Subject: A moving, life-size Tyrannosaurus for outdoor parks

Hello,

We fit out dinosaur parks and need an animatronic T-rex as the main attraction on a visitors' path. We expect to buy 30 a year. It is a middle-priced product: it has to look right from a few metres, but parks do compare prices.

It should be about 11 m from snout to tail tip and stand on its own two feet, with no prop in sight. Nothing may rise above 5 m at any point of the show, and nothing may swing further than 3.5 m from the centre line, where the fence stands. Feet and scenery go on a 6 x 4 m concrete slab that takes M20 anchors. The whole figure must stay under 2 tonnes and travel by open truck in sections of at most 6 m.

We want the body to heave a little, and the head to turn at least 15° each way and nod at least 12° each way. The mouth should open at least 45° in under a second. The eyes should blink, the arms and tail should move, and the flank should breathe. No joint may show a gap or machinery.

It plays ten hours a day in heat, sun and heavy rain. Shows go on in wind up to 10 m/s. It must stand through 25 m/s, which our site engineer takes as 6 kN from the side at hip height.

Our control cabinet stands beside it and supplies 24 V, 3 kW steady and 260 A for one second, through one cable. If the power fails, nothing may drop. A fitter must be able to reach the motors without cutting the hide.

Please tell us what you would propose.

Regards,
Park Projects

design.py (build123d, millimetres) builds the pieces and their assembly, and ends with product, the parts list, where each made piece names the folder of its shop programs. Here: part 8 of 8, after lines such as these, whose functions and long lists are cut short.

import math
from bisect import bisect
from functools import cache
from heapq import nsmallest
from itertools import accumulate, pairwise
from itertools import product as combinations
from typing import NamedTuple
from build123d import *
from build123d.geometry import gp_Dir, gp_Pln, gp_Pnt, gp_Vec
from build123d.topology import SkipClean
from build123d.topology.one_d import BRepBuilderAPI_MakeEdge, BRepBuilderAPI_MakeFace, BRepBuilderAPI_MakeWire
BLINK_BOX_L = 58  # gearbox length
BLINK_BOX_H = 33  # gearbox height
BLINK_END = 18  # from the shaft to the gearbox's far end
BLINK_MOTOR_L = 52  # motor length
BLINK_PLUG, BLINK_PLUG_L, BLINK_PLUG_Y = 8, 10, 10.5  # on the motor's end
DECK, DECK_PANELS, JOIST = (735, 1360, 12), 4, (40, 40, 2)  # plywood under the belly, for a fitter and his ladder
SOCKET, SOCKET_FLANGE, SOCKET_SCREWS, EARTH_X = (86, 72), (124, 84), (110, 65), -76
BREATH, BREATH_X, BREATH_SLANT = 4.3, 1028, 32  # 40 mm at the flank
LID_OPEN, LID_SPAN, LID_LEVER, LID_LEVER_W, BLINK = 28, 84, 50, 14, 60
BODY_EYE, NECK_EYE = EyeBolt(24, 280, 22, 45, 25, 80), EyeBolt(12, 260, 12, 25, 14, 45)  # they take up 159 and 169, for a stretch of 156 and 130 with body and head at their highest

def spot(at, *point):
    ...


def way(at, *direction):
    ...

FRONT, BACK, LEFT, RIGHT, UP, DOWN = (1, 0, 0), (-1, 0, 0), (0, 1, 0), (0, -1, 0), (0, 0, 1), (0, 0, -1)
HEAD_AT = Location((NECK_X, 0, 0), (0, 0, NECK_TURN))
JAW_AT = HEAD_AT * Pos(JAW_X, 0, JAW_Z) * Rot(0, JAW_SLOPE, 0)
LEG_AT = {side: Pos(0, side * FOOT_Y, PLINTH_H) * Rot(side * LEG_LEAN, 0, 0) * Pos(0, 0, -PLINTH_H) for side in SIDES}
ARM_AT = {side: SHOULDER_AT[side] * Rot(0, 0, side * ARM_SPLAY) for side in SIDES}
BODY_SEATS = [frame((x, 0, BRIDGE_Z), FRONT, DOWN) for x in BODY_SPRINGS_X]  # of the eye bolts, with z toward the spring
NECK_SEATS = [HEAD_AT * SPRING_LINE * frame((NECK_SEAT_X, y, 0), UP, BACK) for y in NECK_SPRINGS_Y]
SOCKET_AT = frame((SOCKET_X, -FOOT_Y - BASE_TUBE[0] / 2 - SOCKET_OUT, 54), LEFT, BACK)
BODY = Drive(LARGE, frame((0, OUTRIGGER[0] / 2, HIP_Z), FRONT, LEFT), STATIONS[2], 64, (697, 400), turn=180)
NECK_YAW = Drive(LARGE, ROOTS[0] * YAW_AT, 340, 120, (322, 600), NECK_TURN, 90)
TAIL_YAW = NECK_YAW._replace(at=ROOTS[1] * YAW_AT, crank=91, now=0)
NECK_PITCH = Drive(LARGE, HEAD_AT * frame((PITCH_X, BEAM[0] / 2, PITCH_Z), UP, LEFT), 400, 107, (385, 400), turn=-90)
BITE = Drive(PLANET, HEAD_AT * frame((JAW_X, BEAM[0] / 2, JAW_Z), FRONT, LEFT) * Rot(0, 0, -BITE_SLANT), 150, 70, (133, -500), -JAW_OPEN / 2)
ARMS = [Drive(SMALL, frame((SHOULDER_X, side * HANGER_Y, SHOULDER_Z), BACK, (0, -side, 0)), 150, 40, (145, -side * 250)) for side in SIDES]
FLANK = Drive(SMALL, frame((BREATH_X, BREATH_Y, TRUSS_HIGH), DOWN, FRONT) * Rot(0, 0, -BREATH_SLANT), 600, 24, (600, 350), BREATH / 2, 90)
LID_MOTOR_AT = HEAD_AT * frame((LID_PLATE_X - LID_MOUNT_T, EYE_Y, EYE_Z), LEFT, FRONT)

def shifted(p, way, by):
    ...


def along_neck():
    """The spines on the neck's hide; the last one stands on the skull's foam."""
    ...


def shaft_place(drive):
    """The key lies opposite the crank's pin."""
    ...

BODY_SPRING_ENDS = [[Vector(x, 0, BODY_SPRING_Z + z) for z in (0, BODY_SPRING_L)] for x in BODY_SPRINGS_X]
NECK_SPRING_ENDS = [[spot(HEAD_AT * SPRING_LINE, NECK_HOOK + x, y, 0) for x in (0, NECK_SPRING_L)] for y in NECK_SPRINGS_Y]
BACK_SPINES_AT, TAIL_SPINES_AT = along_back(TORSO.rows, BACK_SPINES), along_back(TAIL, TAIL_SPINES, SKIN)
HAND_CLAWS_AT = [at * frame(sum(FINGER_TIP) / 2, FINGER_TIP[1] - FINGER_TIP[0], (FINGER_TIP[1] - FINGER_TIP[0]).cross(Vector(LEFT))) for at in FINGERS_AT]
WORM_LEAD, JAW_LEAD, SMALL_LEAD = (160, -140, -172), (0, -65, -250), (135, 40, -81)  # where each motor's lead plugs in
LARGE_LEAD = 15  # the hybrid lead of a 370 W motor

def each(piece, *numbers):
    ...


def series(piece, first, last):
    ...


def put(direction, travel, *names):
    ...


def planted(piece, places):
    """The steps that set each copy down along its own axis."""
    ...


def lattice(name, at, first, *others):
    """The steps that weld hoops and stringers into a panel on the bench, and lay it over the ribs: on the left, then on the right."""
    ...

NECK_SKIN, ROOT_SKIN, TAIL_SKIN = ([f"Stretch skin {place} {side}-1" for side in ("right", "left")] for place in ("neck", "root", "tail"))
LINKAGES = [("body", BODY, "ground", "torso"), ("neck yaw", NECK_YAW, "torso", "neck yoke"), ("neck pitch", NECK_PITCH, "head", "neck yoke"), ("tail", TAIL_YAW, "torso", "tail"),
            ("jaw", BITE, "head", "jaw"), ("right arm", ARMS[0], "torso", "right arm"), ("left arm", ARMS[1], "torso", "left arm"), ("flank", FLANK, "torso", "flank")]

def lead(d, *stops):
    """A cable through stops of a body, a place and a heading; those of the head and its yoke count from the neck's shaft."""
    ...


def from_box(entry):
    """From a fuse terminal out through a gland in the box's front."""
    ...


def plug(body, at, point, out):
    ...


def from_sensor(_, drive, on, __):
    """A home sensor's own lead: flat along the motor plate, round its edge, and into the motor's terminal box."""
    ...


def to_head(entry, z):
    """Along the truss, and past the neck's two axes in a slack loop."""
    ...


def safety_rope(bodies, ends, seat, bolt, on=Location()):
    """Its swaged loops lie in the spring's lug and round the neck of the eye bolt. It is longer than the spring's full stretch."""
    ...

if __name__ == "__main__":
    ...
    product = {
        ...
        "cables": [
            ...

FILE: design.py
            lead(LARGE_LEAD, *from_box(0), ("torso", (625, -125, 3370), UP), ("torso", (535, -125, 3460), BACK), ("torso", (-60, -60, 3400), BACK),
                 ("torso", (-230, -110, 3150), DOWN), ("torso", (-250, -300, 2860), RIGHT),
                 *plug("torso", TAIL_YAW.motor_at, WORM_LEAD, DOWN)),
            lead(LARGE_LEAD, *to_head(1, 3340)[:-1], ("head", (300, -270, 3330), (1, -0.3, 1)), ("head", (420, -260, 3465), (0.5, 1, 0.8)), *plug("head", NECK_PITCH.motor_at, WORM_LEAD, DOWN)),
            lead(LARGE_LEAD, *to_head(2, 3310), ("head", (1100, -230, 3400), (1, 0, 0.5)), ("head", (1300, -190, 3560), FRONT), *plug("head", BITE.motor_at, JAW_LEAD, RIGHT)),
            lead(5, *plug("head", BITE.motor_at, shifted(JAW_LEAD, FRONT, 14), RIGHT)[1:], ("head", (1560, -140, 3440), (1, 1, -1)),
                 *plug("head", LID_MOTOR_AT, (BLINK_END - BLINK_BOX_L - BLINK_MOTOR_L - BLINK_PLUG_L, BLINK_PLUG_Y, -BLINK_BOX_H / 2), BACK)),
            lead(8, *from_box(3), ("torso", (1120, -20, 3260), FRONT), ("torso", (1300, -110, 2950), (1, 0, -1)), ("torso", (1400, -330, 2900), (1, -1, 0)), *plug("torso", ARMS[0].motor_at, SMALL_LEAD, DOWN)),
            lead(8, *from_box(6), ("torso", (1120, 65, 3260), FRONT), ("torso", (1300, 110, 2950), (1, 0, -1)), ("torso", (1400, 330, 2880), (1, 1, 0)), *plug("torso", ARMS[1].motor_at, SMALL_LEAD, DOWN)),
            lead(8, *from_box(4), ("torso", (770, 0, 3230), (1, 0, -1)), ("torso", (870, -110, 3000), DOWN), *plug("torso", FLANK.motor_at, SMALL_LEAD, DOWN)),
            *(from_sensor(*linkage) for linkage in LINKAGES),
            *(safety_rope(("ground", "torso"), ends, seat, BODY_EYE) for ends, seat in zip(BODY_SPRING_ENDS, BODY_SEATS)),
            *(safety_rope(("neck yoke", "head"), ends, seat, NECK_EYE, HEAD_AT) for ends, seat in zip(NECK_SPRING_ENDS, NECK_SEATS)),
            lead(5, ("ground", spot(SOCKET_AT, EARTH_X, 21, 0.5), DOWN), ("ground", spot(SOCKET_AT, -112, 30, 0), FRONT), ("ground", spot(SOCKET_AT, -50, 10, -70), LEFT), ("ground", spot(SOCKET_AT, -20, 0, -28), BACK)),
        ],
        "order": [
            {"put": ["Base rail-1"]},
            put(DOWN, 120, "Base end-1"),
            put(UP, 120, "Base rail-2"),
            put(DOWN, 120, "Base end-2"),
            put(DOWN, 120, *each("Base tie", 1, 2)),
            put(UP, 60, *series("Deck joist", 1, 3)),
            put(BACK, 170, *each("Pedestal", 1, 2)),
            put(UP, 40, *series("Anchor plate", 1, 8)),
            put(UP, 30, *each("Foot plate", 1, 2)),
            put(UP, 40, *each("Foot pilot", 1, 2)),
            put(DOWN, 110, "Socket bracket-1"),
            put(BACK, 50, "Motion socket-1"),
            put(DOWN, 50, "Earth lug-1"),
            put(BACK, 40, *series("Cap screw", 1, 4)),
            put(BACK, 30, "Earth bolt-1"),
            put(UP, 30, *series("Deck panel", 1, DECK_PANELS)),
            put(UP, 480, "Plinth apron-1"),
            {"group": "legs unit", "steps": [
                {"put": ["Right foot column-1"]},
                put(way(LEG_AT[-1], *LEFT), 180, "Right shin column-1"),
                put(way(LEG_AT[-1], *LEFT), 180, "Right thigh column-1"),
                put(UP, 30, "Pelvis beam-1"),
                put(LEFT, 190, "Left thigh column-1"),
                put(way(LEG_AT[1], *LEFT), 170, "Left shin column-1"),
                put(way(LEG_AT[1], *LEFT), 180, "Left foot column-1"),
                put(UP, 160, "Front outrigger-1"),
                put(DOWN, 160, "Rear outrigger-1"),
                put(DOWN, 30, *each("Leg flange", 1, 2)),
                put(RIGHT, 30, "Pelvis cap-1"),
                put(LEFT, 30, "Pelvis cap-2"),
                put(BACK, 30, "Pelvis gusset-1"),
                put(FRONT, 30, "Pelvis gusset-2"),
                put(UP, 30, *each("Hip pad", 1, 2)),
                put(LEFT, 30, "Body motor plate-1"),
                put(way(LEG_AT[-1], *RIGHT), 30, "Right leg rib 1-1"),
                put(way(LEG_AT[-1], *LEFT), 30, "Right leg rib 2-1"),
                put(way(LEG_AT[-1], *RIGHT), 30, "Right leg rib 3-1"),
                put(way(LEG_AT[-1], *LEFT), 30, "Right leg rib 4-1"),
                put(way(LEG_AT[-1], *RIGHT), 30, "Right leg rib 5-1"),
                put(way(LEG_AT[-1], *LEFT), 30, "Right leg rib 6-1"),
                put(way(LEG_AT[-1], *RIGHT), 30, "Right leg rib 7-1"),
                put(FRONT, 690, "Right leg rib 8-1"),
                put(way(LEG_AT[1], *LEFT), 30, "Left leg rib 1-1"),
                put(way(LEG_AT[1], *RIGHT), 30, "Left leg rib 2-1"),
                put(way(LEG_AT[1], *LEFT), 30, "Left leg rib 3-1"),
                put(way(LEG_AT[1], *RIGHT), 30, "Left leg rib 4-1"),
                put(way(LEG_AT[1], *LEFT), 30, "Left leg rib 5-1"),
                put(way(LEG_AT[1], *RIGHT), 30, "Left leg rib 6-1"),
                put(way(LEG_AT[1], *LEFT), 30, "Left leg rib 7-1"),
                put(RIGHT, 90, "Left leg rib 8-1"),
                put(BACK, 30, "Outrigger cap-1"),
                put(UP, 30, "Spring saddle-1"),
                put(LEFT, 30, *each("Body spring lug", 1, 2)),
            ]},
            put(UP, 200, "@legs unit"),
            put(DOWN, 60, *series("Flange bolt", 1, 6)),
            put(DOWN, 60, *series("Flange bolt", 7, 12)),
            put(DOWN, 60, *series("Flange bolt", 13, 16)),
            {"group": "torso unit", "steps": [
                {"put": ["Truss chord-1"]},
                put(BACK, 60, "Truss post-1"),
                put(UP, 30, "Truss chord-3"),
                put(BACK, 50, "Spring post-2"),
                put(UP, 30, "Spring bridge-1"),
                put(FRONT, 50, "Spring post-1"),
                put(DOWN, 30, "Truss chord-4"),
                put(BACK, 60, "Truss post-2"),
                put(DOWN, 30, "Truss chord-2"),
                put(FRONT, 60, *series("Truss post", 3, 10)),
                put(BACK, 50, *each("Spring post", 3, 4)),
                put(UP, 30, "Spring bridge-2"),
                put(DOWN, 70, *series("Truss tie", 1, 3)),
                put(UP, 70, *each("Truss tie", 4, 5)),
                put(RIGHT, 60, "Rear diagonal-1"),
                put(LEFT, 60, "Rear diagonal-2"),
                put(LEFT, 60, *series("Front diagonal", 1, 6)),
                put(DOWN, 30, "Hip beam-1"),
                put(FRONT, 60, *each("Shoulder hanger", 1, 2)),
                put(RIGHT, 30, "Hip cheek-1"),
                put(LEFT, 30, "Hip cheek-2"),
                put(RIGHT, 30, "Hip journal-1"),
                put(LEFT, 30, "Hip journal-2"),
                put(DOWN, 30, "Bearing shelf-1"),
                put(UP, 30, "Bearing shelf-2"),
                put(DOWN, 30, "Bearing shelf-3"),
                put(UP, 30, "Bearing shelf-4"),
                put(DOWN, 30, *each("Yaw motor plate", 1, 2)),
                put(DOWN, 30, "Body lug foot-1"),
                put(LEFT, 40, "Body lug-1"),
                put(LEFT, 30, "Large crank pin-2"),
                put(RIGHT, 40, "Lifting eye-1"),
                put(LEFT, 40, "Lifting eye-2"),
                put(RIGHT, 40, "Lifting eye-3"),
                put(LEFT, 40, "Lifting eye-4"),
                put(LEFT, 460, "Box tray-1"),
                put(FRONT, 30, *each("Bearing pad", 1, 2)),
                put(RIGHT, 30, "Bearing pad-3"),
                put(DOWN, 120, *each("Arm motor plate", 1, 2)),
                put(LEFT, 590, "Flank motor plate-1"),
                put(LEFT, 30, "Torso rib 1-1"),
                put(RIGHT, 30, "Torso rib 1-2"),
                put(LEFT, 30, "Torso rib 2-1"),
                put(RIGHT, 30, "Torso rib 2-2"),
                put(LEFT, 30, "Torso rib 3-1"),
                put(RIGHT, 30, "Torso rib 3-2"),
                put(LEFT, 30, "Torso rib 4-1"),
                put(RIGHT, 30, "Torso rib 4-2"),
                put(LEFT, 30, "Torso rib 5-1"),
                put(RIGHT, 30, "Torso rib 5-2"),
                put(LEFT, 30, "Hip rib 1-1", "Hip rib 2-1", "Hip rib 3-1"),
                put(RIGHT, 30, "Hip rib 1-2", "Hip rib 2-2", "Hip rib 3-2"),
                put(RIGHT, 110, "Hip bearing housing-1", "Hip bearing outer ring-1", "Hip bearing inner ring-1"),
                put(LEFT, 110, "Hip bearing housing-2", "Hip bearing outer ring-2", "Hip bearing inner ring-2"),
            ]},
            put(UP, 200, "@torso unit"),
            put(UP, 30, *series("Hip washer", 1, 4)),
            put(UP, 70, *series("Hip bolt", 1, 4)),
            *({"put": [bar], "path": [Vector(out) * 120, Vector(FRONT) * 300]} for bar, out in zip(each("Hip rib 4", 1, 2), (LEFT, RIGHT))),
            {"group": "neck yoke unit", "steps": [
                {"put": ["Pivot post-1"]},
                put(DOWN, 30, "Yaw lever-1"),
                put(UP, 30, "Large crank pin-4"),
                put(UP, 30, "Post cap-1"),
                put(DOWN, 30, "Pivot journal-1"),
                put(UP, 30, "Pivot journal-2"),
                put(way(HEAD_AT, *RIGHT), 30, "Yoke cheek-1"),
                put(way(HEAD_AT, *LEFT), 30, "Yoke cheek-2"),
                put(way(HEAD_AT, *LEFT), 30, "Large crank pin-6"),
                put(way(HEAD_AT, *RIGHT), 370, "Spring bar-1"),
                put(way(HEAD_AT, *RIGHT), 120, *each("Neck spring lug", 1, 2)),
                put(way(HEAD_AT, *LEFT), 120, *each("Neck spring lug", 3, 4)),
            ]},
            put(FRONT, 200, "@neck yoke unit"),
            put(DOWN, 80, "Pivot bearing housing-1", "Pivot bearing outer ring-1", "Pivot bearing inner ring-1"),
            put(UP, 80, "Pivot bearing housing-2", "Pivot bearing outer ring-2", "Pivot bearing inner ring-2"),
            put(DOWN, 70, *each("Pivot bolt", 1, 2)),
            put(UP, 70, *each("Pivot bolt", 3, 4)),
            {"group": "head unit", "steps": [
                {"put": ["Snout ridge-1"]},
                put(DOWN, 90, "Nose tie-1"),
                put(way(HEAD_AT, *RIGHT), 30, "Head rib 4-2"),
                put(way(HEAD_AT, *RIGHT), 30, "Head rib 5-2"),
                put(way(HEAD_AT, *LEFT), 30, "Head rib 6-1"),
                put(way(HEAD_AT, *RIGHT), 30, "Head rib 6-2"),
                put(BACK, 40, "Right snout tube-1"),
                put(way(HEAD_AT, *LEFT), 30, "Head rib 3-1"),
                put(way(HEAD_AT, *LEFT), 30, "Head rib 4-1"),
                put(way(HEAD_AT, *LEFT), 30, "Head rib 5-1"),
                put((-0.72, 0.42, 0.55), 60, "Left snout tube-1"),
                put(BACK, 140, "Head rib 3-2"),
                put(DOWN, 60, "Cheek tie-1"),
                put(UP, 30, "Neck beam-1"),
                put(way(HEAD_AT, *RIGHT), 30, "Trunnion pad-1"),
                put(way(HEAD_AT, *RIGHT), 30, "Pivot journal-5"),
                put(way(HEAD_AT, *LEFT), 30, "Trunnion pad-2"),
                put(way(HEAD_AT, *LEFT), 30, "Pivot journal-6"),
                put(way(HEAD_AT, *BACK), 70, "Neck mast-1"),
                put(way(HEAD_AT, *FRONT), 40, "Tension bar-1"),
                put(way(HEAD_AT, *LEFT), 60, "Neck stay-1"),
                put(DOWN, 30, "Jaw bridge-1"),
                put(way(HEAD_AT, *LEFT), 30, "Pitch motor plate-1"),
                put(way(HEAD_AT, *LEFT), 30, "Jaw motor plate-1"),
                put(way(HEAD_AT, *LEFT), 30, "Sensor post-1"),
                put(UP, 100, "Beam cap-1"),
                put(way(HEAD_AT, *RIGHT), 30, "Jaw hanger-1"),
                put(way(HEAD_AT, *LEFT), 30, "Jaw hanger-2"),
                put(UP, 30, "Lid plate-1"),
                put(way(HEAD_AT, *FRONT), 30, *series("Lid pin", 1, 3)),
                put(UP, 30, "Eye stand-1"),
                put(way(HEAD_AT, *LEFT), 280, "Eye bar-1"),
                put(way(HEAD_AT, *RIGHT), 30, "Spring peg-1"),
                put(way(HEAD_AT, *LEFT), 30, "Head rib 1-1"),
                put(way(HEAD_AT, *RIGHT), 30, "Head rib 1-2"),
                put(way(HEAD_AT, *LEFT), 30, "Head rib 2-1"),
                put(way(HEAD_AT, *RIGHT), 30, "Head rib 2-2"),
                put(way(HEAD_AT, *RIGHT), 30, "Jaw spring lug-1"),
            ]},
            put(way(HEAD_AT, *FRONT), 200, "@head unit"),
            put(way(HEAD_AT, *RIGHT), 80, "Pivot bearing housing-5", "Pivot bearing outer ring-5", "Pivot bearing inner ring-5"),
            put(way(HEAD_AT, *LEFT), 80, "Pivot bearing housing-6", "Pivot bearing outer ring-6", "Pivot bearing inner ring-6"),
            put(way(HEAD_AT, *RIGHT), 70, *each("Pivot bolt", 9, 10)),
            put(way(HEAD_AT, *LEFT), 70, *each("Pivot bolt", 11, 12)),
            {"group": "jaw unit", "steps": [
                {"put": ["Spring peg-2"]},
                put(way(HEAD_AT, *RIGHT), 30, "Jaw horn-1"),
                put(way(HEAD_AT, *LEFT), 80, "Jaw root-1"),
                put(way(JAW_AT, *UP), 50, "Jaw middle tube-1"),
                put(way(HEAD_AT, *LEFT), 50, "Jaw lever-1"),
                put(way(HEAD_AT, *LEFT), 30, "Jaw crank pin-2"),
                put(way(HEAD_AT, *LEFT), 30, "Jaw rib 1-1"),
                put(way(HEAD_AT, *LEFT), 30, "Jaw rib 2-1"),
                put(way(HEAD_AT, *LEFT), 30, "Jaw rib 3-1"),
                put((0.76, -0.35, -0.54), 50, "Jaw side tube-1"),
                put(way(HEAD_AT, *RIGHT), 30, "Jaw rib 1-2"),
                put(way(HEAD_AT, *RIGHT), 30, "Jaw rib 2-2"),
                put(way(HEAD_AT, *RIGHT), 30, "Jaw rib 3-2"),
                put((0.81, -0.22, -0.54), 50, "Jaw side tube-2"),
                put(way(JAW_AT, *DOWN), 60, "Chin tie-1"),
                put(way(HEAD_AT, *RIGHT), 30, "Jaw cap-1"),
                put(way(HEAD_AT, *LEFT), 30, "Jaw cap-2"),
                put(way(HEAD_AT, *LEFT), 470, "Jaw shaft-1"),
                put(way(HEAD_AT, *LEFT), 30, "Jaw spring lug-2"),
            ]},
            put(DOWN, 200, "@jaw unit"),
            put(way(HEAD_AT, *RIGHT), 60, "Jaw bearing housing-1", "Jaw bearing outer ring-1", "Jaw bearing inner ring-1"),
            put(way(HEAD_AT, *LEFT), 60, "Jaw bearing housing-2", "Jaw bearing outer ring-2", "Jaw bearing inner ring-2"),
            put(way(HEAD_AT, *RIGHT), 60, *each("Jaw bolt", 1, 2)),
            put(way(HEAD_AT, *LEFT), 60, *each("Jaw bolt", 3, 4)),
            {"group": "tail unit", "steps": [
                {"put": ["Pivot post-2"]},
                put(DOWN, 30, "Yaw lever-2"),
                put(UP, 30, "Large crank pin-8"),
                put(UP, 30, "Post cap-2"),
                put(DOWN, 30, "Pivot journal-3"),
                put(UP, 30, "Pivot journal-4"),
                put(DOWN, 140, "Tail beam 1-1"),
                put(LEFT, 60, "Tail stay-1"),
                put(DOWN, 30, "Tail lug-1"),
                put(UP, 30, "Tail lug-2"),
                put(DOWN, 30, "Wide tail cross-2"),
                put(LEFT, 30, "Tail rib 1-1"),
                put(RIGHT, 30, "Tail rib 1-2"),
                put(LEFT, 30, "Tail rib 2-1"),
                put(RIGHT, 30, "Tail rib 2-2"),
                put(LEFT, 30, "Tail rib 3-1"),
                put(RIGHT, 30, "Tail rib 3-2"),
                put(LEFT, 30, "Tail rib 4-1"),
                put(RIGHT, 30, "Tail rib 4-2"),
            ]},
            put(BACK, 200, "@tail unit"),
            put(DOWN, 80, "Pivot bearing housing-3", "Pivot bearing outer ring-3", "Pivot bearing inner ring-3"),
            put(UP, 80, "Pivot bearing housing-4", "Pivot bearing outer ring-4", "Pivot bearing inner ring-4"),
            put(DOWN, 70, *each("Pivot bolt", 5, 6)),
            put(UP, 70, *each("Pivot bolt", 7, 8)),
            {"group": "tail 2 unit", "steps": [
                {"put": ["Tail beam 2-1"]},
                put(DOWN, 30, "Tail lug-3"),
                put(UP, 30, "Tail lug-4"),
                put(FRONT, 30, "High knuckle plate-1"),
                put(FRONT, 30, "High tail knuckle-1"),
                put(DOWN, 30, "Cross packer-1"),
                put(DOWN, 30, *each("Wide tail cross", 1, 4)),
                put(LEFT, 30, "Tail rib 5-1"),
                put(RIGHT, 30, "Tail rib 5-2"),
                put(LEFT, 30, "Tail rib 6-1"),
                put(RIGHT, 30, "Tail rib 6-2"),
                put(LEFT, 30, "Tail rib 7-1"),
                put(RIGHT, 30, "Tail rib 7-2"),
                put(DOWN, 50, "Tail bush-1"),
                put(UP, 50, "Tail bush-2"),
                put(DOWN, 30, "Thrust washer-1"),
                put(UP, 30, "Thrust washer-2"),
            ]},
            put(BACK, 200, "@tail 2 unit"),
            put(UP, 170, "High tail pin-1"),
            put(DOWN, 30, "Circlip ring-1"),
            put(DOWN, 30, "Wide spine strip-1"),
            put(DOWN, 50, *series("Strip sleeve", 1, 8)),
            put(DOWN, 30, *each("Wide strip clamp", 1, 2)),
            put(DOWN, 60, *series("Strip bolt", 1, 8)),
            {"group": "tail 3 unit", "steps": [
                {"put": ["Tail beam 3-1"]},
                put(DOWN, 30, "Tail lug-5"),
                put(UP, 30, "Tail lug-6"),
                put(FRONT, 30, "High knuckle plate-2"),
                put(FRONT, 30, "High tail knuckle-2"),
                put(DOWN, 30, "Cross packer-2"),
                put(DOWN, 30, "Wide tail cross-3"),
                put(DOWN, 30, "Narrow tail cross-2"),
                put(LEFT, 30, "Tail rib 8-1"),
                put(RIGHT, 30, "Tail rib 8-2"),
                put(LEFT, 30, "Tail rib 9-1"),
                put(RIGHT, 30, "Tail rib 9-2"),
                put(LEFT, 30, "Tail rib 10-1"),
                put(RIGHT, 30, "Tail rib 10-2"),
                put(DOWN, 50, "Tail bush-3"),
                put(UP, 50, "Tail bush-4"),
                put(DOWN, 30, "Thrust washer-3"),
                put(UP, 30, "Thrust washer-4"),
            ]},
            put(BACK, 200, "@tail 3 unit"),
            put(UP, 170, "High tail pin-2"),
            put(DOWN, 30, "Circlip ring-2"),
            put(DOWN, 30, "Wide spine strip-2"),
            put(DOWN, 50, *series("Strip sleeve", 9, 16)),
            put(DOWN, 30, *each("Wide strip clamp", 3, 4)),
            put(DOWN, 60, *series("Strip bolt", 9, 16)),
            {"group": "tail 4 unit", "steps": [
                {"put": ["Tail beam 4-1"]},
                put(DOWN, 30, "Tail lug-7"),
                put(UP, 30, "Tail lug-8"),
                put(FRONT, 30, "Low knuckle plate-1"),
                put(FRONT, 30, "Low tail knuckle-1"),
                put(DOWN, 30, "Cross packer-3"),
                put(DOWN, 30, *each("Narrow tail cross", 1, 4)),
                put(LEFT, 30, "Tail rib 11-1"),
                put(RIGHT, 30, "Tail rib 11-2"),
                put(LEFT, 30, "Tail rib 12-1"),
                put(RIGHT, 30, "Tail rib 12-2"),
                put(DOWN, 50, "Tail bush-5"),
                put(UP, 50, "Tail bush-6"),
                put(DOWN, 30, "Thrust washer-5"),
                put(UP, 30, "Thrust washer-6"),
            ]},
            put(BACK, 200, "@tail 4 unit"),
            put(UP, 110, "Low tail pin-1"),
            put(DOWN, 30, "Circlip ring-3"),
            put(DOWN, 30, "Narrow spine strip-1"),
            put(DOWN, 50, *series("Strip sleeve", 17, 20)),
            put(DOWN, 30, *each("Narrow strip clamp", 1, 2)),
            put(DOWN, 60, *series("Strip bolt", 17, 20)),
            {"group": "tail 5 unit", "steps": [
                {"put": ["Tail beam 5-1"]},
                put(FRONT, 30, "Low knuckle plate-2"),
                put(FRONT, 30, "Low tail knuckle-2"),
                put(DOWN, 30, "Cross packer-4"),
                put(DOWN, 30, "Narrow tail cross-3"),
                put(LEFT, 30, "Tail rib 13-1"),
                put(RIGHT, 30, "Tail rib 13-2"),
                put(LEFT, 30, "Tail rib 14-1"),
                put(RIGHT, 30, "Tail rib 14-2"),
                put(LEFT, 30, "Tail rib 15-1"),
                put(RIGHT, 30, "Tail rib 15-2"),
                put(UP, 30, "Tail tip rod-1"),
                put(DOWN, 50, "Tail bush-7"),
                put(UP, 50, "Tail bush-8"),
                put(DOWN, 30, "Thrust washer-7"),
                put(UP, 30, "Thrust washer-8"),
            ]},
            put(BACK, 200, "@tail 5 unit"),
            put(UP, 110, "Low tail pin-2"),
            put(DOWN, 30, "Circlip ring-4"),
            put(DOWN, 30, "Narrow spine strip-2"),
            put(DOWN, 50, *series("Strip sleeve", 21, 24)),
            put(DOWN, 30, *each("Narrow strip clamp", 3, 4)),
            put(DOWN, 60, *series("Strip bolt", 21, 24)),
            {"group": "right shoulder unit", "steps": [
                {"put": ["Arm shaft-1"]},
                put(LEFT, 40, "Arm lever-1"),
                put(RIGHT, 60, "Small bearing housing-1", "Small bearing outer ring-1", "Small bearing inner ring-1"),
                put(RIGHT, 60, "Small bearing housing-2", "Small bearing outer ring-2", "Small bearing inner ring-2"),
            ]},
            put(FRONT, 200, "@right shoulder unit"),
            put(FRONT, 30, *series("Pad washer", 1, 4)),
            put(FRONT, 50, *series("Pad bolt", 1, 4)),
            {"group": "left shoulder unit", "steps": [
                {"put": ["Arm shaft-2"]},
                put(RIGHT, 40, "Arm lever-2"),
                put(LEFT, 60, "Small bearing housing-3", "Small bearing outer ring-3", "Small bearing inner ring-3"),
                put(LEFT, 60, "Small bearing housing-4", "Small bearing outer ring-4", "Small bearing inner ring-4"),
            ]},
            put(FRONT, 200, "@left shoulder unit"),
            put(FRONT, 30, *series("Pad washer", 5, 8)),
            put(FRONT, 50, *series("Pad bolt", 5, 8)),
            {"group": "flank unit", "steps": [
                {"put": ["Flank shaft-1"]},
                put(FRONT, 40, "Flank lever-1"),
                put(RIGHT, 30, "Flank paddle-1"),
                put(FRONT, 60, "Small bearing housing-5", "Small bearing outer ring-5", "Small bearing inner ring-5"),
                put(FRONT, 60, "Small bearing housing-6", "Small bearing outer ring-6", "Small bearing inner ring-6"),
            ]},
            put(RIGHT, 200, "@flank unit"),
            put(RIGHT, 30, *series("Pad washer", 9, 12)),
            put(RIGHT, 50, *series("Pad bolt", 9, 12)),
            {"group": "right arm unit", "steps": [
                {"put": ["Arm hub-1"]},
                put(DOWN, 30, "Arm tube-1"),
            ]},
            put(RIGHT, 200, "@right arm unit"),
            put(BACK, 70, "Cross bolt-1"),
            put(FRONT, 30, "Cross nut-1"),
            {"group": "left arm unit", "steps": [
                {"put": ["Arm hub-2"]},
                put(DOWN, 30, "Arm tube-2"),
            ]},
            put(LEFT, 200, "@left arm unit"),
            put(BACK, 70, "Cross bolt-2"),
            put(FRONT, 30, "Cross nut-2"),
            {"put": ["Body gearmotor-1", "Body gearmotor shaft-1"], "path": [Vector(RIGHT) * 30, Vector(FRONT) * 500]},
            put(LEFT, 50, *series("Large motor bolt", 1, 4)),
            put(LEFT, 30, "Home sensor-1"),
            put(LEFT, 40, "Sensor screw-1"),
            {"group": "body crank unit", "steps": [
                {"put": ["Body crank-1"]},
                put(LEFT, 30, "Large crank pin-1"),
                put(RIGHT, 50, "Large crank shaft-1"),
                put((-1.0, 0.0, -0.07), 30, "Large key-1"),
            ]},
            put(LEFT, 200, "@body crank unit"),
            put(RIGHT, 30, "Large end washer-1"),
            put(RIGHT, 50, "Large end bolt-1"),
            {"group": "body rod unit", "steps": [
                {"put": ["Short stud-1"]},
                put(way(BODY.rod_ends()[0], *DOWN), 30, "Large jam nut-1"),
                put(way(BODY.rod_ends()[1], *DOWN), 30, "Large jam nut-2"),
                put(way(BODY.rod_ends()[0], *DOWN), 50, "Large rod end body-1", "Large rod end ball-1"),
                put(way(BODY.rod_ends()[1], *DOWN), 50, "Large rod end body-2", "Large rod end ball-2"),
            ]},
            put(LEFT, 40, "@body rod unit"),
            put(LEFT, 30, *each("Pin washer", 1, 2)),
            put(LEFT, 40, *each("Large pin bolt", 1, 2)),
            put(DOWN, 30, "Yaw gearmotor-1", "Yaw gearmotor shaft-1"),
            put(UP, 50, *series("Large motor bolt", 5, 8)),
            put(UP, 30, "Home sensor-2"),
            put(UP, 40, "Sensor screw-2"),
            {"group": "neck yaw crank unit", "steps": [
                {"put": ["Yaw crank-1"]},
                put(UP, 30, "Large crank pin-3"),
                put(DOWN, 50, "Large crank shaft-2"),
                put((-0.99, -0.13, 0.0), 30, "Large key-2"),
            ]},
            put(UP, 200, "@neck yaw crank unit"),
            put(DOWN, 30, "Large end washer-2"),
            put(DOWN, 50, "Large end bolt-2"),
            {"group": "neck yaw rod unit", "steps": [
                {"put": ["Long stud-1"]},
                put(way(NECK_YAW.rod_ends()[0], *DOWN), 30, "Large jam nut-3"),
                put(way(NECK_YAW.rod_ends()[1], *DOWN), 30, "Large jam nut-4"),
                put(way(NECK_YAW.rod_ends()[0], *DOWN), 50, "Large rod end body-3", "Large rod end ball-3"),
                put(way(NECK_YAW.rod_ends()[1], *DOWN), 50, "Large rod end body-4", "Large rod end ball-4"),
            ]},
            put(UP, 40, "@neck yaw rod unit"),
            put(UP, 30, *each("Pin washer", 3, 4)),
            put(UP, 40, *each("Large pin bolt", 3, 4)),
            put(way(HEAD_AT, *RIGHT), 30, "Pitch gearmotor-1", "Pitch gearmotor shaft-1"),
            put(way(HEAD_AT, *LEFT), 50, *series("Large motor bolt", 9, 12)),
            put(way(HEAD_AT, *LEFT), 30, "Home sensor-3"),
            put(way(HEAD_AT, *LEFT), 40, "Sensor screw-3"),
            {"group": "neck pitch crank unit", "steps": [
                {"put": ["Pitch crank-1"]},
                put(way(HEAD_AT, *LEFT), 30, "Large crank pin-5"),
                put(way(HEAD_AT, *RIGHT), 50, "Large crank shaft-3"),
                put((0.09, -0.03, -1.0), 30, "Large key-3"),
            ]},
            put(way(HEAD_AT, *LEFT), 200, "@neck pitch crank unit"),
            put(way(HEAD_AT, *RIGHT), 30, "Large end washer-3"),
            put(way(HEAD_AT, *RIGHT), 50, "Large end bolt-3"),
            {"group": "neck pitch rod unit", "steps": [
                {"put": ["Short stud-2"]},
                put(way(NECK_PITCH.rod_ends()[0], *DOWN), 30, "Large jam nut-5"),
                put(way(NECK_PITCH.rod_ends()[1], *DOWN), 30, "Large jam nut-6"),
                put(way(NECK_PITCH.rod_ends()[0], *DOWN), 50, "Large rod end body-5", "Large rod end ball-5"),
                put(way(NECK_PITCH.rod_ends()[1], *DOWN), 50, "Large rod end body-6", "Large rod end ball-6"),
            ]},
            put(way(HEAD_AT, *LEFT), 40, "@neck pitch rod unit"),
            put(way(HEAD_AT, *LEFT), 30, *each("Pin washer", 5, 6)),
            put(way(HEAD_AT, *LEFT), 40, *each("Large pin bolt", 5, 6)),
            put(DOWN, 30, "Yaw gearmotor-2", "Yaw gearmotor shaft-2"),
            put(UP, 50, *series("Large motor bolt", 13, 16)),
            put(UP, 30, "Home sensor-4"),
            put(UP, 40, "Sensor screw-4"),
            {"group": "tail crank unit", "steps": [
                {"put": ["Tail crank-1"]},
                put(UP, 30, "Large crank pin-7"),
                put(DOWN, 40, "Large crank shaft-4"),
                put((0.14, 0.99, 0.0), 30, "Large key-4"),
            ]},
            put(UP, 200, "@tail crank unit"),
            put(DOWN, 30, "Large end washer-4"),
            put(DOWN, 50, "Large end bolt-4"),
            {"group": "tail rod unit", "steps": [
                {"put": ["Long stud-2"]},
                put(way(TAIL_YAW.rod_ends()[0], *DOWN), 30, "Large jam nut-7"),
                put(way(TAIL_YAW.rod_ends()[1], *DOWN), 30, "Large jam nut-8"),
                put(way(TAIL_YAW.rod_ends()[0], *DOWN), 50, "Large rod end body-7", "Large rod end ball-7"),
                put(way(TAIL_YAW.rod_ends()[1], *DOWN), 50, "Large rod end body-8", "Large rod end ball-8"),
            ]},
            {"put": ["@tail rod unit"], "path": [Vector(UP) * 40, Vector(FRONT) * 500]},
            put(UP, 30, *each("Pin washer", 7, 8)),
            put(UP, 40, *each("Large pin bolt", 7, 8)),
            put(way(HEAD_AT, *RIGHT), 100, "Jaw gearmotor-1", "Jaw gearmotor shaft-1"),
            put(way(HEAD_AT, *LEFT), 50, *series("Jaw motor bolt", 1, 4)),
            put(way(shaft_place(BITE), *FRONT), 30, "Jaw key-1"),
            put(way(HEAD_AT, *LEFT), 30, "Home sensor-5"),
            put(way(HEAD_AT, *LEFT), 40, "Sensor screw-5"),
            {"group": "jaw crank unit", "steps": [
                {"put": ["Jaw crank-1"]},
                put(way(HEAD_AT, *LEFT), 30, "Jaw crank pin-1"),
                put(way(HEAD_AT, *RIGHT), 50, "Jaw hub-1"),
            ]},
            put(way(HEAD_AT, *LEFT), 200, "@jaw crank unit"),
            put(way(HEAD_AT, *LEFT), 30, "Large end washer-5"),
            put(way(HEAD_AT, *LEFT), 50, "Large end bolt-5"),
            {"group": "jaw rod unit", "steps": [
                {"put": ["Jaw stud-1"]},
                put(way(BITE.rod_ends()[0], *DOWN), 30, "Large jam nut-9"),
                put(way(BITE.rod_ends()[1], *DOWN), 30, "Large jam nut-10"),
                put(way(BITE.rod_ends()[0], *DOWN), 50, "Large rod end body-9", "Large rod end ball-9"),
                put(way(BITE.rod_ends()[1], *DOWN), 50, "Large rod end body-10", "Large rod end ball-10"),
            ]},
            put(way(HEAD_AT, *LEFT), 40, "@jaw rod unit"),
            put(way(HEAD_AT, *LEFT), 30, *each("Pin washer", 9, 10)),
            put(way(HEAD_AT, *LEFT), 40, *each("Large pin bolt", 9, 10)),
            put(RIGHT, 30, "Small gearmotor-1", "Small gearmotor shaft-1"),
            put(LEFT, 40, *each("Small motor bolt", 1, 2)),
            put(LEFT, 40, "Small motor bolt-3"),
            {"put": ["Small motor bolt-4"], "path": [Vector(LEFT) * 40, Vector(UP) * 40]},
            put(way(HEAD_AT, *LEFT), 40, "Home sensor-6"),
            put(LEFT, 40, "Sensor screw-6"),
            {"group": "right arm crank unit", "steps": [
                {"put": ["Arm crank-1"]},
                put(RIGHT, 40, "Small crank shaft-1"),
                put((1.0, 0.0, 0.06), 30, "Small key-1"),
            ]},
            {"put": ["@right arm crank unit"], "path": [Vector(LEFT) * 200, Vector(UP) * 40]},
            put(DOWN, 40, "Small spacer-1"),
            put(BACK, 40, "Small spacer-2"),
            put(RIGHT, 30, "Small end washer-1"),
            put(RIGHT, 40, "Small end bolt-1"),
            {"group": "right arm rod unit", "steps": [
                {"put": ["Arm stud-1"]},
                put(way(ARMS[0].rod_ends()[0], *DOWN), 30, "Small jam nut-1"),
                put(way(ARMS[0].rod_ends()[1], *DOWN), 30, "Small jam nut-2"),
                put(way(ARMS[0].rod_ends()[0], *DOWN), 40, "Small rod end body-1", "Small rod end ball-1"),
                put(way(ARMS[0].rod_ends()[1], *DOWN), 40, "Small rod end body-2", "Small rod end ball-2"),
            ]},
            put(LEFT, 40, "@right arm rod unit"),
            put(LEFT, 60, *each("Small pin bolt", 1, 2)),
            put(LEFT, 30, "Small gearmotor-2", "Small gearmotor shaft-2"),
            put(RIGHT, 40, *series("Small motor bolt", 5, 8)),
            put(FRONT, 50, "Home sensor-7"),
            put(RIGHT, 40, "Sensor screw-7"),
            {"group": "left arm crank unit", "steps": [
                {"put": ["Arm crank-2"]},
                put(LEFT, 40, "Small crank shaft-2"),
                put((-0.99, 0.0, 0.1), 30, "Small key-2"),
            ]},
            {"put": ["@left arm crank unit"], "path": [Vector(RIGHT) * 200, Vector(UP) * 40]},
            put(FRONT, 40, "Small spacer-3"),
            put(BACK, 40, "Small spacer-4"),
            put(LEFT, 30, "Small end washer-2"),
            put(LEFT, 40, "Small end bolt-2"),
            {"group": "left arm rod unit", "steps": [
                {"put": ["Arm stud-2"]},
                put(way(ARMS[1].rod_ends()[0], *DOWN), 30, "Small jam nut-3"),
                put(way(ARMS[1].rod_ends()[1], *DOWN), 30, "Small jam nut-4"),
                put(way(ARMS[1].rod_ends()[0], *DOWN), 40, "Small rod end body-3", "Small rod end ball-3"),
                put(way(ARMS[1].rod_ends()[1], *DOWN), 40, "Small rod end body-4", "Small rod end ball-4"),
            ]},
            {"put": ["@left arm rod unit"], "path": [Vector(RIGHT) * 40, Vector(FRONT) * 100]},
            {"put": ["Small pin bolt-3"], "path": [Vector(RIGHT) * 60, Vector(UP) * 100]},
            put(RIGHT, 60, "Small pin bolt-4"),
            put(BACK, 30, "Small gearmotor-3", "Small gearmotor shaft-3"),
            put(FRONT, 40, *series("Small motor bolt", 9, 12)),
            put((0.0, -0.53, -0.85), 30, "Home sensor-8"),
            put(FRONT, 40, "Sensor screw-8"),
            {"group": "flank crank unit", "steps": [
                {"put": ["Flank crank-1"]},
                put(BACK, 40, "Small crank shaft-3"),
                put((0.0, -0.6, 0.8), 30, "Small key-3"),
            ]},
            put(FRONT, 200, "@flank crank unit"),
            put((0.0, 0.85, -0.53), 40, "Small spacer-5"),
            put((0.0, -0.85, 0.53), 40, "Small spacer-6"),
            put(BACK, 30, "Small end washer-3"),
            put(BACK, 40, "Small end bolt-3"),
            {"group": "flank rod unit", "steps": [
                {"put": ["Flank stud-1"]},
                put(way(FLANK.rod_ends()[0], *DOWN), 30, "Small jam nut-5"),
                put(way(FLANK.rod_ends()[1], *DOWN), 30, "Small jam nut-6"),
                put(way(FLANK.rod_ends()[0], *DOWN), 40, "Small rod end body-5", "Small rod end ball-5"),
                put(way(FLANK.rod_ends()[1], *DOWN), 40, "Small rod end body-6", "Small rod end ball-6"),
            ]},
            put(FRONT, 40, "@flank rod unit"),
            put(FRONT, 60, *each("Small pin bolt", 5, 6)),
            put(FRONT, 150, "Body eye nut-1"),
            put(BACK, 150, "Body eye nut-3"),
            put(way(HEAD_AT, *RIGHT), 150, "Neck eye nut-1"),
            put(UP, 150, "Neck eye nut-3"),
            put(way(HEAD_AT, *LEFT), 150, *each("Neck eye nut", 5, 7)),
            put(DOWN, 250, *each("Body eye bolt", 1, 2)),
            put(way(NECK_SEATS[0], *UP), 250, *series("Neck eye bolt", 1, 4)),
            put(UP, 150, *each("Body eye nut", 2, 4)),
            put(way(NECK_SEATS[0], *DOWN), 200, *each("Neck eye nut", 2, 4, 6, 8)),
            put(LEFT, 30, "Body spring-1"),
            put(LEFT, 30, "Body spring-2"),
            put(UP, 30, "Neck spring-1"),
            put(UP, 30, "Neck spring-2"),
            put(UP, 30, "Neck spring-3"),
            put(UP, 30, "Neck spring-4"),
            put(way(HEAD_AT, *RIGHT), 30, "Jaw spring-1"),
            put(UP, 30, "Junction box-1"),
            {"put": ["Box screw-1"], "path": [Vector(DOWN) * 40, Vector(BACK) * 40]},
            {"put": ["Box screw-2"], "path": [Vector(DOWN) * 40, Vector(FRONT) * 40]},
            {"put": ["Box screw-3"], "path": [Vector(DOWN) * 40, Vector(FRONT) * 40]},
            {"put": ["Box screw-4"], "path": [Vector(DOWN) * 40, Vector(BACK) * 40]},
            put(UP, 30, "Encoder board-1"),
            put(UP, 70, "Fuse block-1"),
            put(UP, 40, *series("Board screw", 1, 6)),
            put(UP, 30, "Junction lid-1"),
            {"group": "lids unit", "steps": [
                {"put": ["Right eyelid-1"]},
                put(UP, 30, "Left eyelid-1"),
                put(way(HEAD_AT, *FRONT), 8, *each("Link sleeve", 1, 2)),
                put(way(HEAD_AT, *FRONT), 8, "Lid link-1"),
                put(way(HEAD_AT, *FRONT), 8, *each("Link washer", 1, 2)),
                put(way(HEAD_AT, *FRONT), 40, *each("Link screw", 1, 2)),
                put(way(HEAD_AT, *BACK), 30, *each("Link washer", 3, 4)),
                put(way(HEAD_AT, *BACK), 30, *each("Link nut", 1, 2)),
            ]},
            put(way(HEAD_AT, *FRONT), 71, "@lids unit"),
            put(DOWN, 110, "Eye-1"),
            put(DOWN, 110, "Eye-2"),
            {"group": "blink unit", "steps": [
                {"put": ["Blink mount-1"]},
                put(way(HEAD_AT, *BACK), 40, "Blink gearbox-1", "Blink motor-1", "Blink plug-1", "Blink shaft-1"),
                put(way(HEAD_AT, *FRONT), 30, *series("Blink screw", 1, 4)),
            ]},
            put(way(HEAD_AT, *BACK), 40, "@blink unit"),
            put(way(HEAD_AT, *BACK), 40, *each("Blink screw", 5, 6)),
            *lattice("flank panel", Location(), "Torso stringer 1", "Torso hoop 1", "Torso hoop 2", "Torso hoop 3", "Torso stringer 2", "Torso stringer 3", "Torso stringer 4"),
            *({"put": [bar], "path": [Vector(DOWN) * 60, Vector(320, 0, -320)]} for bar in each("Torso stringer 5", 1, 2)),
            put(UP, 80, *each("Torso hoop 4", 1, 2)),
            put(RIGHT, 30, "Right thigh arm-1"),
            put(RIGHT, 30, "Thigh mast-1"),
            put(way(LEG_AT[-1], *RIGHT), 30, *(f"Right thigh rib {k}-1" for k in range(1, 7))),
            put(LEFT, 30, "Left thigh arm-1"),
            put(LEFT, 30, "Thigh mast-2"),
            put(way(LEG_AT[1], *LEFT), 30, *(f"Left thigh rib {k}-1" for k in range(1, 8))),
            *lattice("neck panel", HEAD_AT, "Head stringer 2", "Head hoop 1", "Head hoop 3", "Head hoop 4", "Head stringer 1"),
            *lattice("throat panel", HEAD_AT, "Head stringer 3", "Head hoop 2"),
            *lattice("snout panel", HEAD_AT, "Head stringer 4", "Head hoop 5", "Head stringer 5"),
            *lattice("jaw panel", HEAD_AT, "Jaw stringer 1", "Jaw hoop 1", "Jaw hoop 2", "Jaw hoop 3", "Jaw stringer 2"),

            put(LEFT, 60, "Tail stringer 1-1", "Tail stringer 2-1", "Tail stringer 3-1", "Tail stringer 4-1"),
            put(RIGHT, 60, "Tail stringer 1-2", "Tail stringer 2-2", "Tail stringer 3-2", "Tail stringer 4-2"),
            put(way(HEAD_AT, *RIGHT), 30, "Throat-1"),
            put(way(HEAD_AT, *RIGHT), 400, "Right jaw skin-1"),
            put(way(HEAD_AT, *LEFT), 400, "Left jaw skin-1"),
            put(way(HEAD_AT, *RIGHT), 480, "Tongue-1"),
            put(way(HEAD_AT, *RIGHT), 560, "Palate-1"),
            put(UP, 90, *series("Lower tooth", 1, 14)),
            put(way(HEAD_AT, *RIGHT), 550, "Right head skin-1"),
            put(way(HEAD_AT, *LEFT), 550, "Left head skin-1"),
            put(RIGHT, 140, "Right tail skin 5-1"),
            put(LEFT, 140, "Left tail skin 5-1"),
            put(RIGHT, 220, "Right tail skin 4-1"),
            put(LEFT, 220, "Left tail skin 4-1"),
            put(RIGHT, 270, "Right tail skin 3-1"),
            put(LEFT, 270, "Left tail skin 3-1"),
            put(RIGHT, 360, "Right tail skin 2-1"),
            put(LEFT, 360, "Left tail skin 2-1"),
            put(RIGHT, 450, "Right tail skin 1-1"),
            put(LEFT, 450, "Left tail skin 1-1"),
            put(RIGHT, 30, "Flank cushion-1"),
            put(RIGHT, 830, "Right torso skin-1"),
            put(LEFT, 770, "Left torso skin-1"),
            *(put(out, 700, skin) for skins in (NECK_SKIN, TAIL_SKIN, ROOT_SKIN) for out, skin in zip((RIGHT, LEFT), skins)),
            put((1, 0.3, -1), 200, "Right arm inner skin-1"),
            put(way(ARM_AT[-1], *RIGHT), 240, "Right arm outer skin-1"),
            put((1, -0.3, -1), 200, "Left arm inner skin-1"),
            put(way(ARM_AT[1], *LEFT), 240, "Left arm outer skin-1"),
            put(LEFT, 480, "Right leg inner skin-1"),
            put(RIGHT, 660, "Right leg outer skin-1"),
            put(RIGHT, 480, "Left leg inner skin-1"),
            put(LEFT, 660, "Left leg outer skin-1"),
            put(FRONT, 670, "Right toes-1"),
            put(FRONT, 670, "Left toes-1"),
            put(UP, 40, *series("Anchor cover", 1, 8)),
            put(UP, 150, "Socket cover-1"),
            put(RIGHT, 200, *each("Plinth rock right half", 1, 2)),
            put(LEFT, 200, *each("Plinth rock left half", 1, 2)),
            put((0, 1, -1), 60, "Dewclaw-1"),
            put((0, -1, -1), 60, "Dewclaw-2"),
            put(DOWN, 240, "Belly hatch-1"),
            put(way(HEAD_AT, *LEFT), 270, "Skull hatch-1"),
            put(LEFT, 110, "Torso hatch-1"),
            put(DOWN, 80, *series("Finger", 1, 4)),
            put((-0.19, -0.02, -0.98), 200, "Long tooth-1"),
            put((-0.11, -0.05, -0.99), 120, "Long tooth-2"),
            put((-0.03, -0.08, -1.0), 50, "Long tooth-3"),
            put((0.0, -0.09, -1.0), 50, "Long tooth-4"),
            put((0.02, -0.1, -0.99), 50, "Long tooth-5"),
            put((-0.13, 0.14, -0.98), 200, "Long tooth-6"),
            put((-0.05, 0.11, -0.99), 120, "Long tooth-7"),
            put((0.03, 0.08, -1.0), 50, "Long tooth-8"),
            put((0.06, 0.07, -1.0), 50, "Long tooth-9"),
            put((0.08, 0.06, -0.99), 50, "Long tooth-10"),
            put((-0.42, 0.07, -0.9), 170, "Short tooth-1"),
            put((-0.32, 0.03, -0.95), 170, "Short tooth-2"),
            put((-0.06, -0.07, -1.0), 40, "Short tooth-3"),
            put((-0.37, 0.22, -0.9), 170, "Short tooth-4"),
            put((-0.26, 0.18, -0.95), 170, "Short tooth-5"),
            put((0.0, 0.09, -1.0), 40, "Short tooth-6"),
            *planted("Hand claw", HAND_CLAWS_AT),
            put(UP, 200, *series("Toe claw", 1, 6)),
            *planted("Back spike", BACK_SPINES_AT),
            *planted("Neck spike", along_neck()),
            *planted("Tail spike", TAIL_SPINES_AT),
        ],
        "show": [
            {"move": {"blink": BLINK, "breath": 2}, "seconds": 0.5},
            {"move": {"blink": 0, "breath": BREATH, "neck yaw": 8, "neck pitch": 7, "body pitch": 1.5, "tail yaw": 8, "right arm": 10, "left arm": -10}, "seconds": 0.8},
            {"move": {"jaw": 48, "neck yaw": 20, "neck pitch": 14, "body pitch": 4, "tail yaw": 5, "right arm": 15, "left arm": 12}, "seconds": 1.2},
            {"move": {"jaw": 40, "breath": 0, "neck yaw": 32, "neck pitch": 6, "tail yaw": -8, "right arm": -12, "left arm": 15}, "seconds": 1.4},
            {"move": {"jaw": 25, "neck yaw": 10, "neck pitch": -6, "body pitch": 0.5, "tail yaw": -12, "right arm": 8, "left arm": -8}, "seconds": 1.4},
            {"move": {"jaw": 0, "neck yaw": 0, "neck pitch": 0, "body pitch": 0, "tail yaw": 0, "right arm": 0, "left arm": 0}, "seconds": 0.9},
        ],
        "stands": False,
        "mounted": series("Anchor plate", 1, 8),
        "spec": {"grams": 1440000, "volts": 24, "watts": 3000, "size": [11200, None, 4350], "loads": [{"on": "Hip beam-1", "newtons": 6000, "way": LEFT}]},
    }
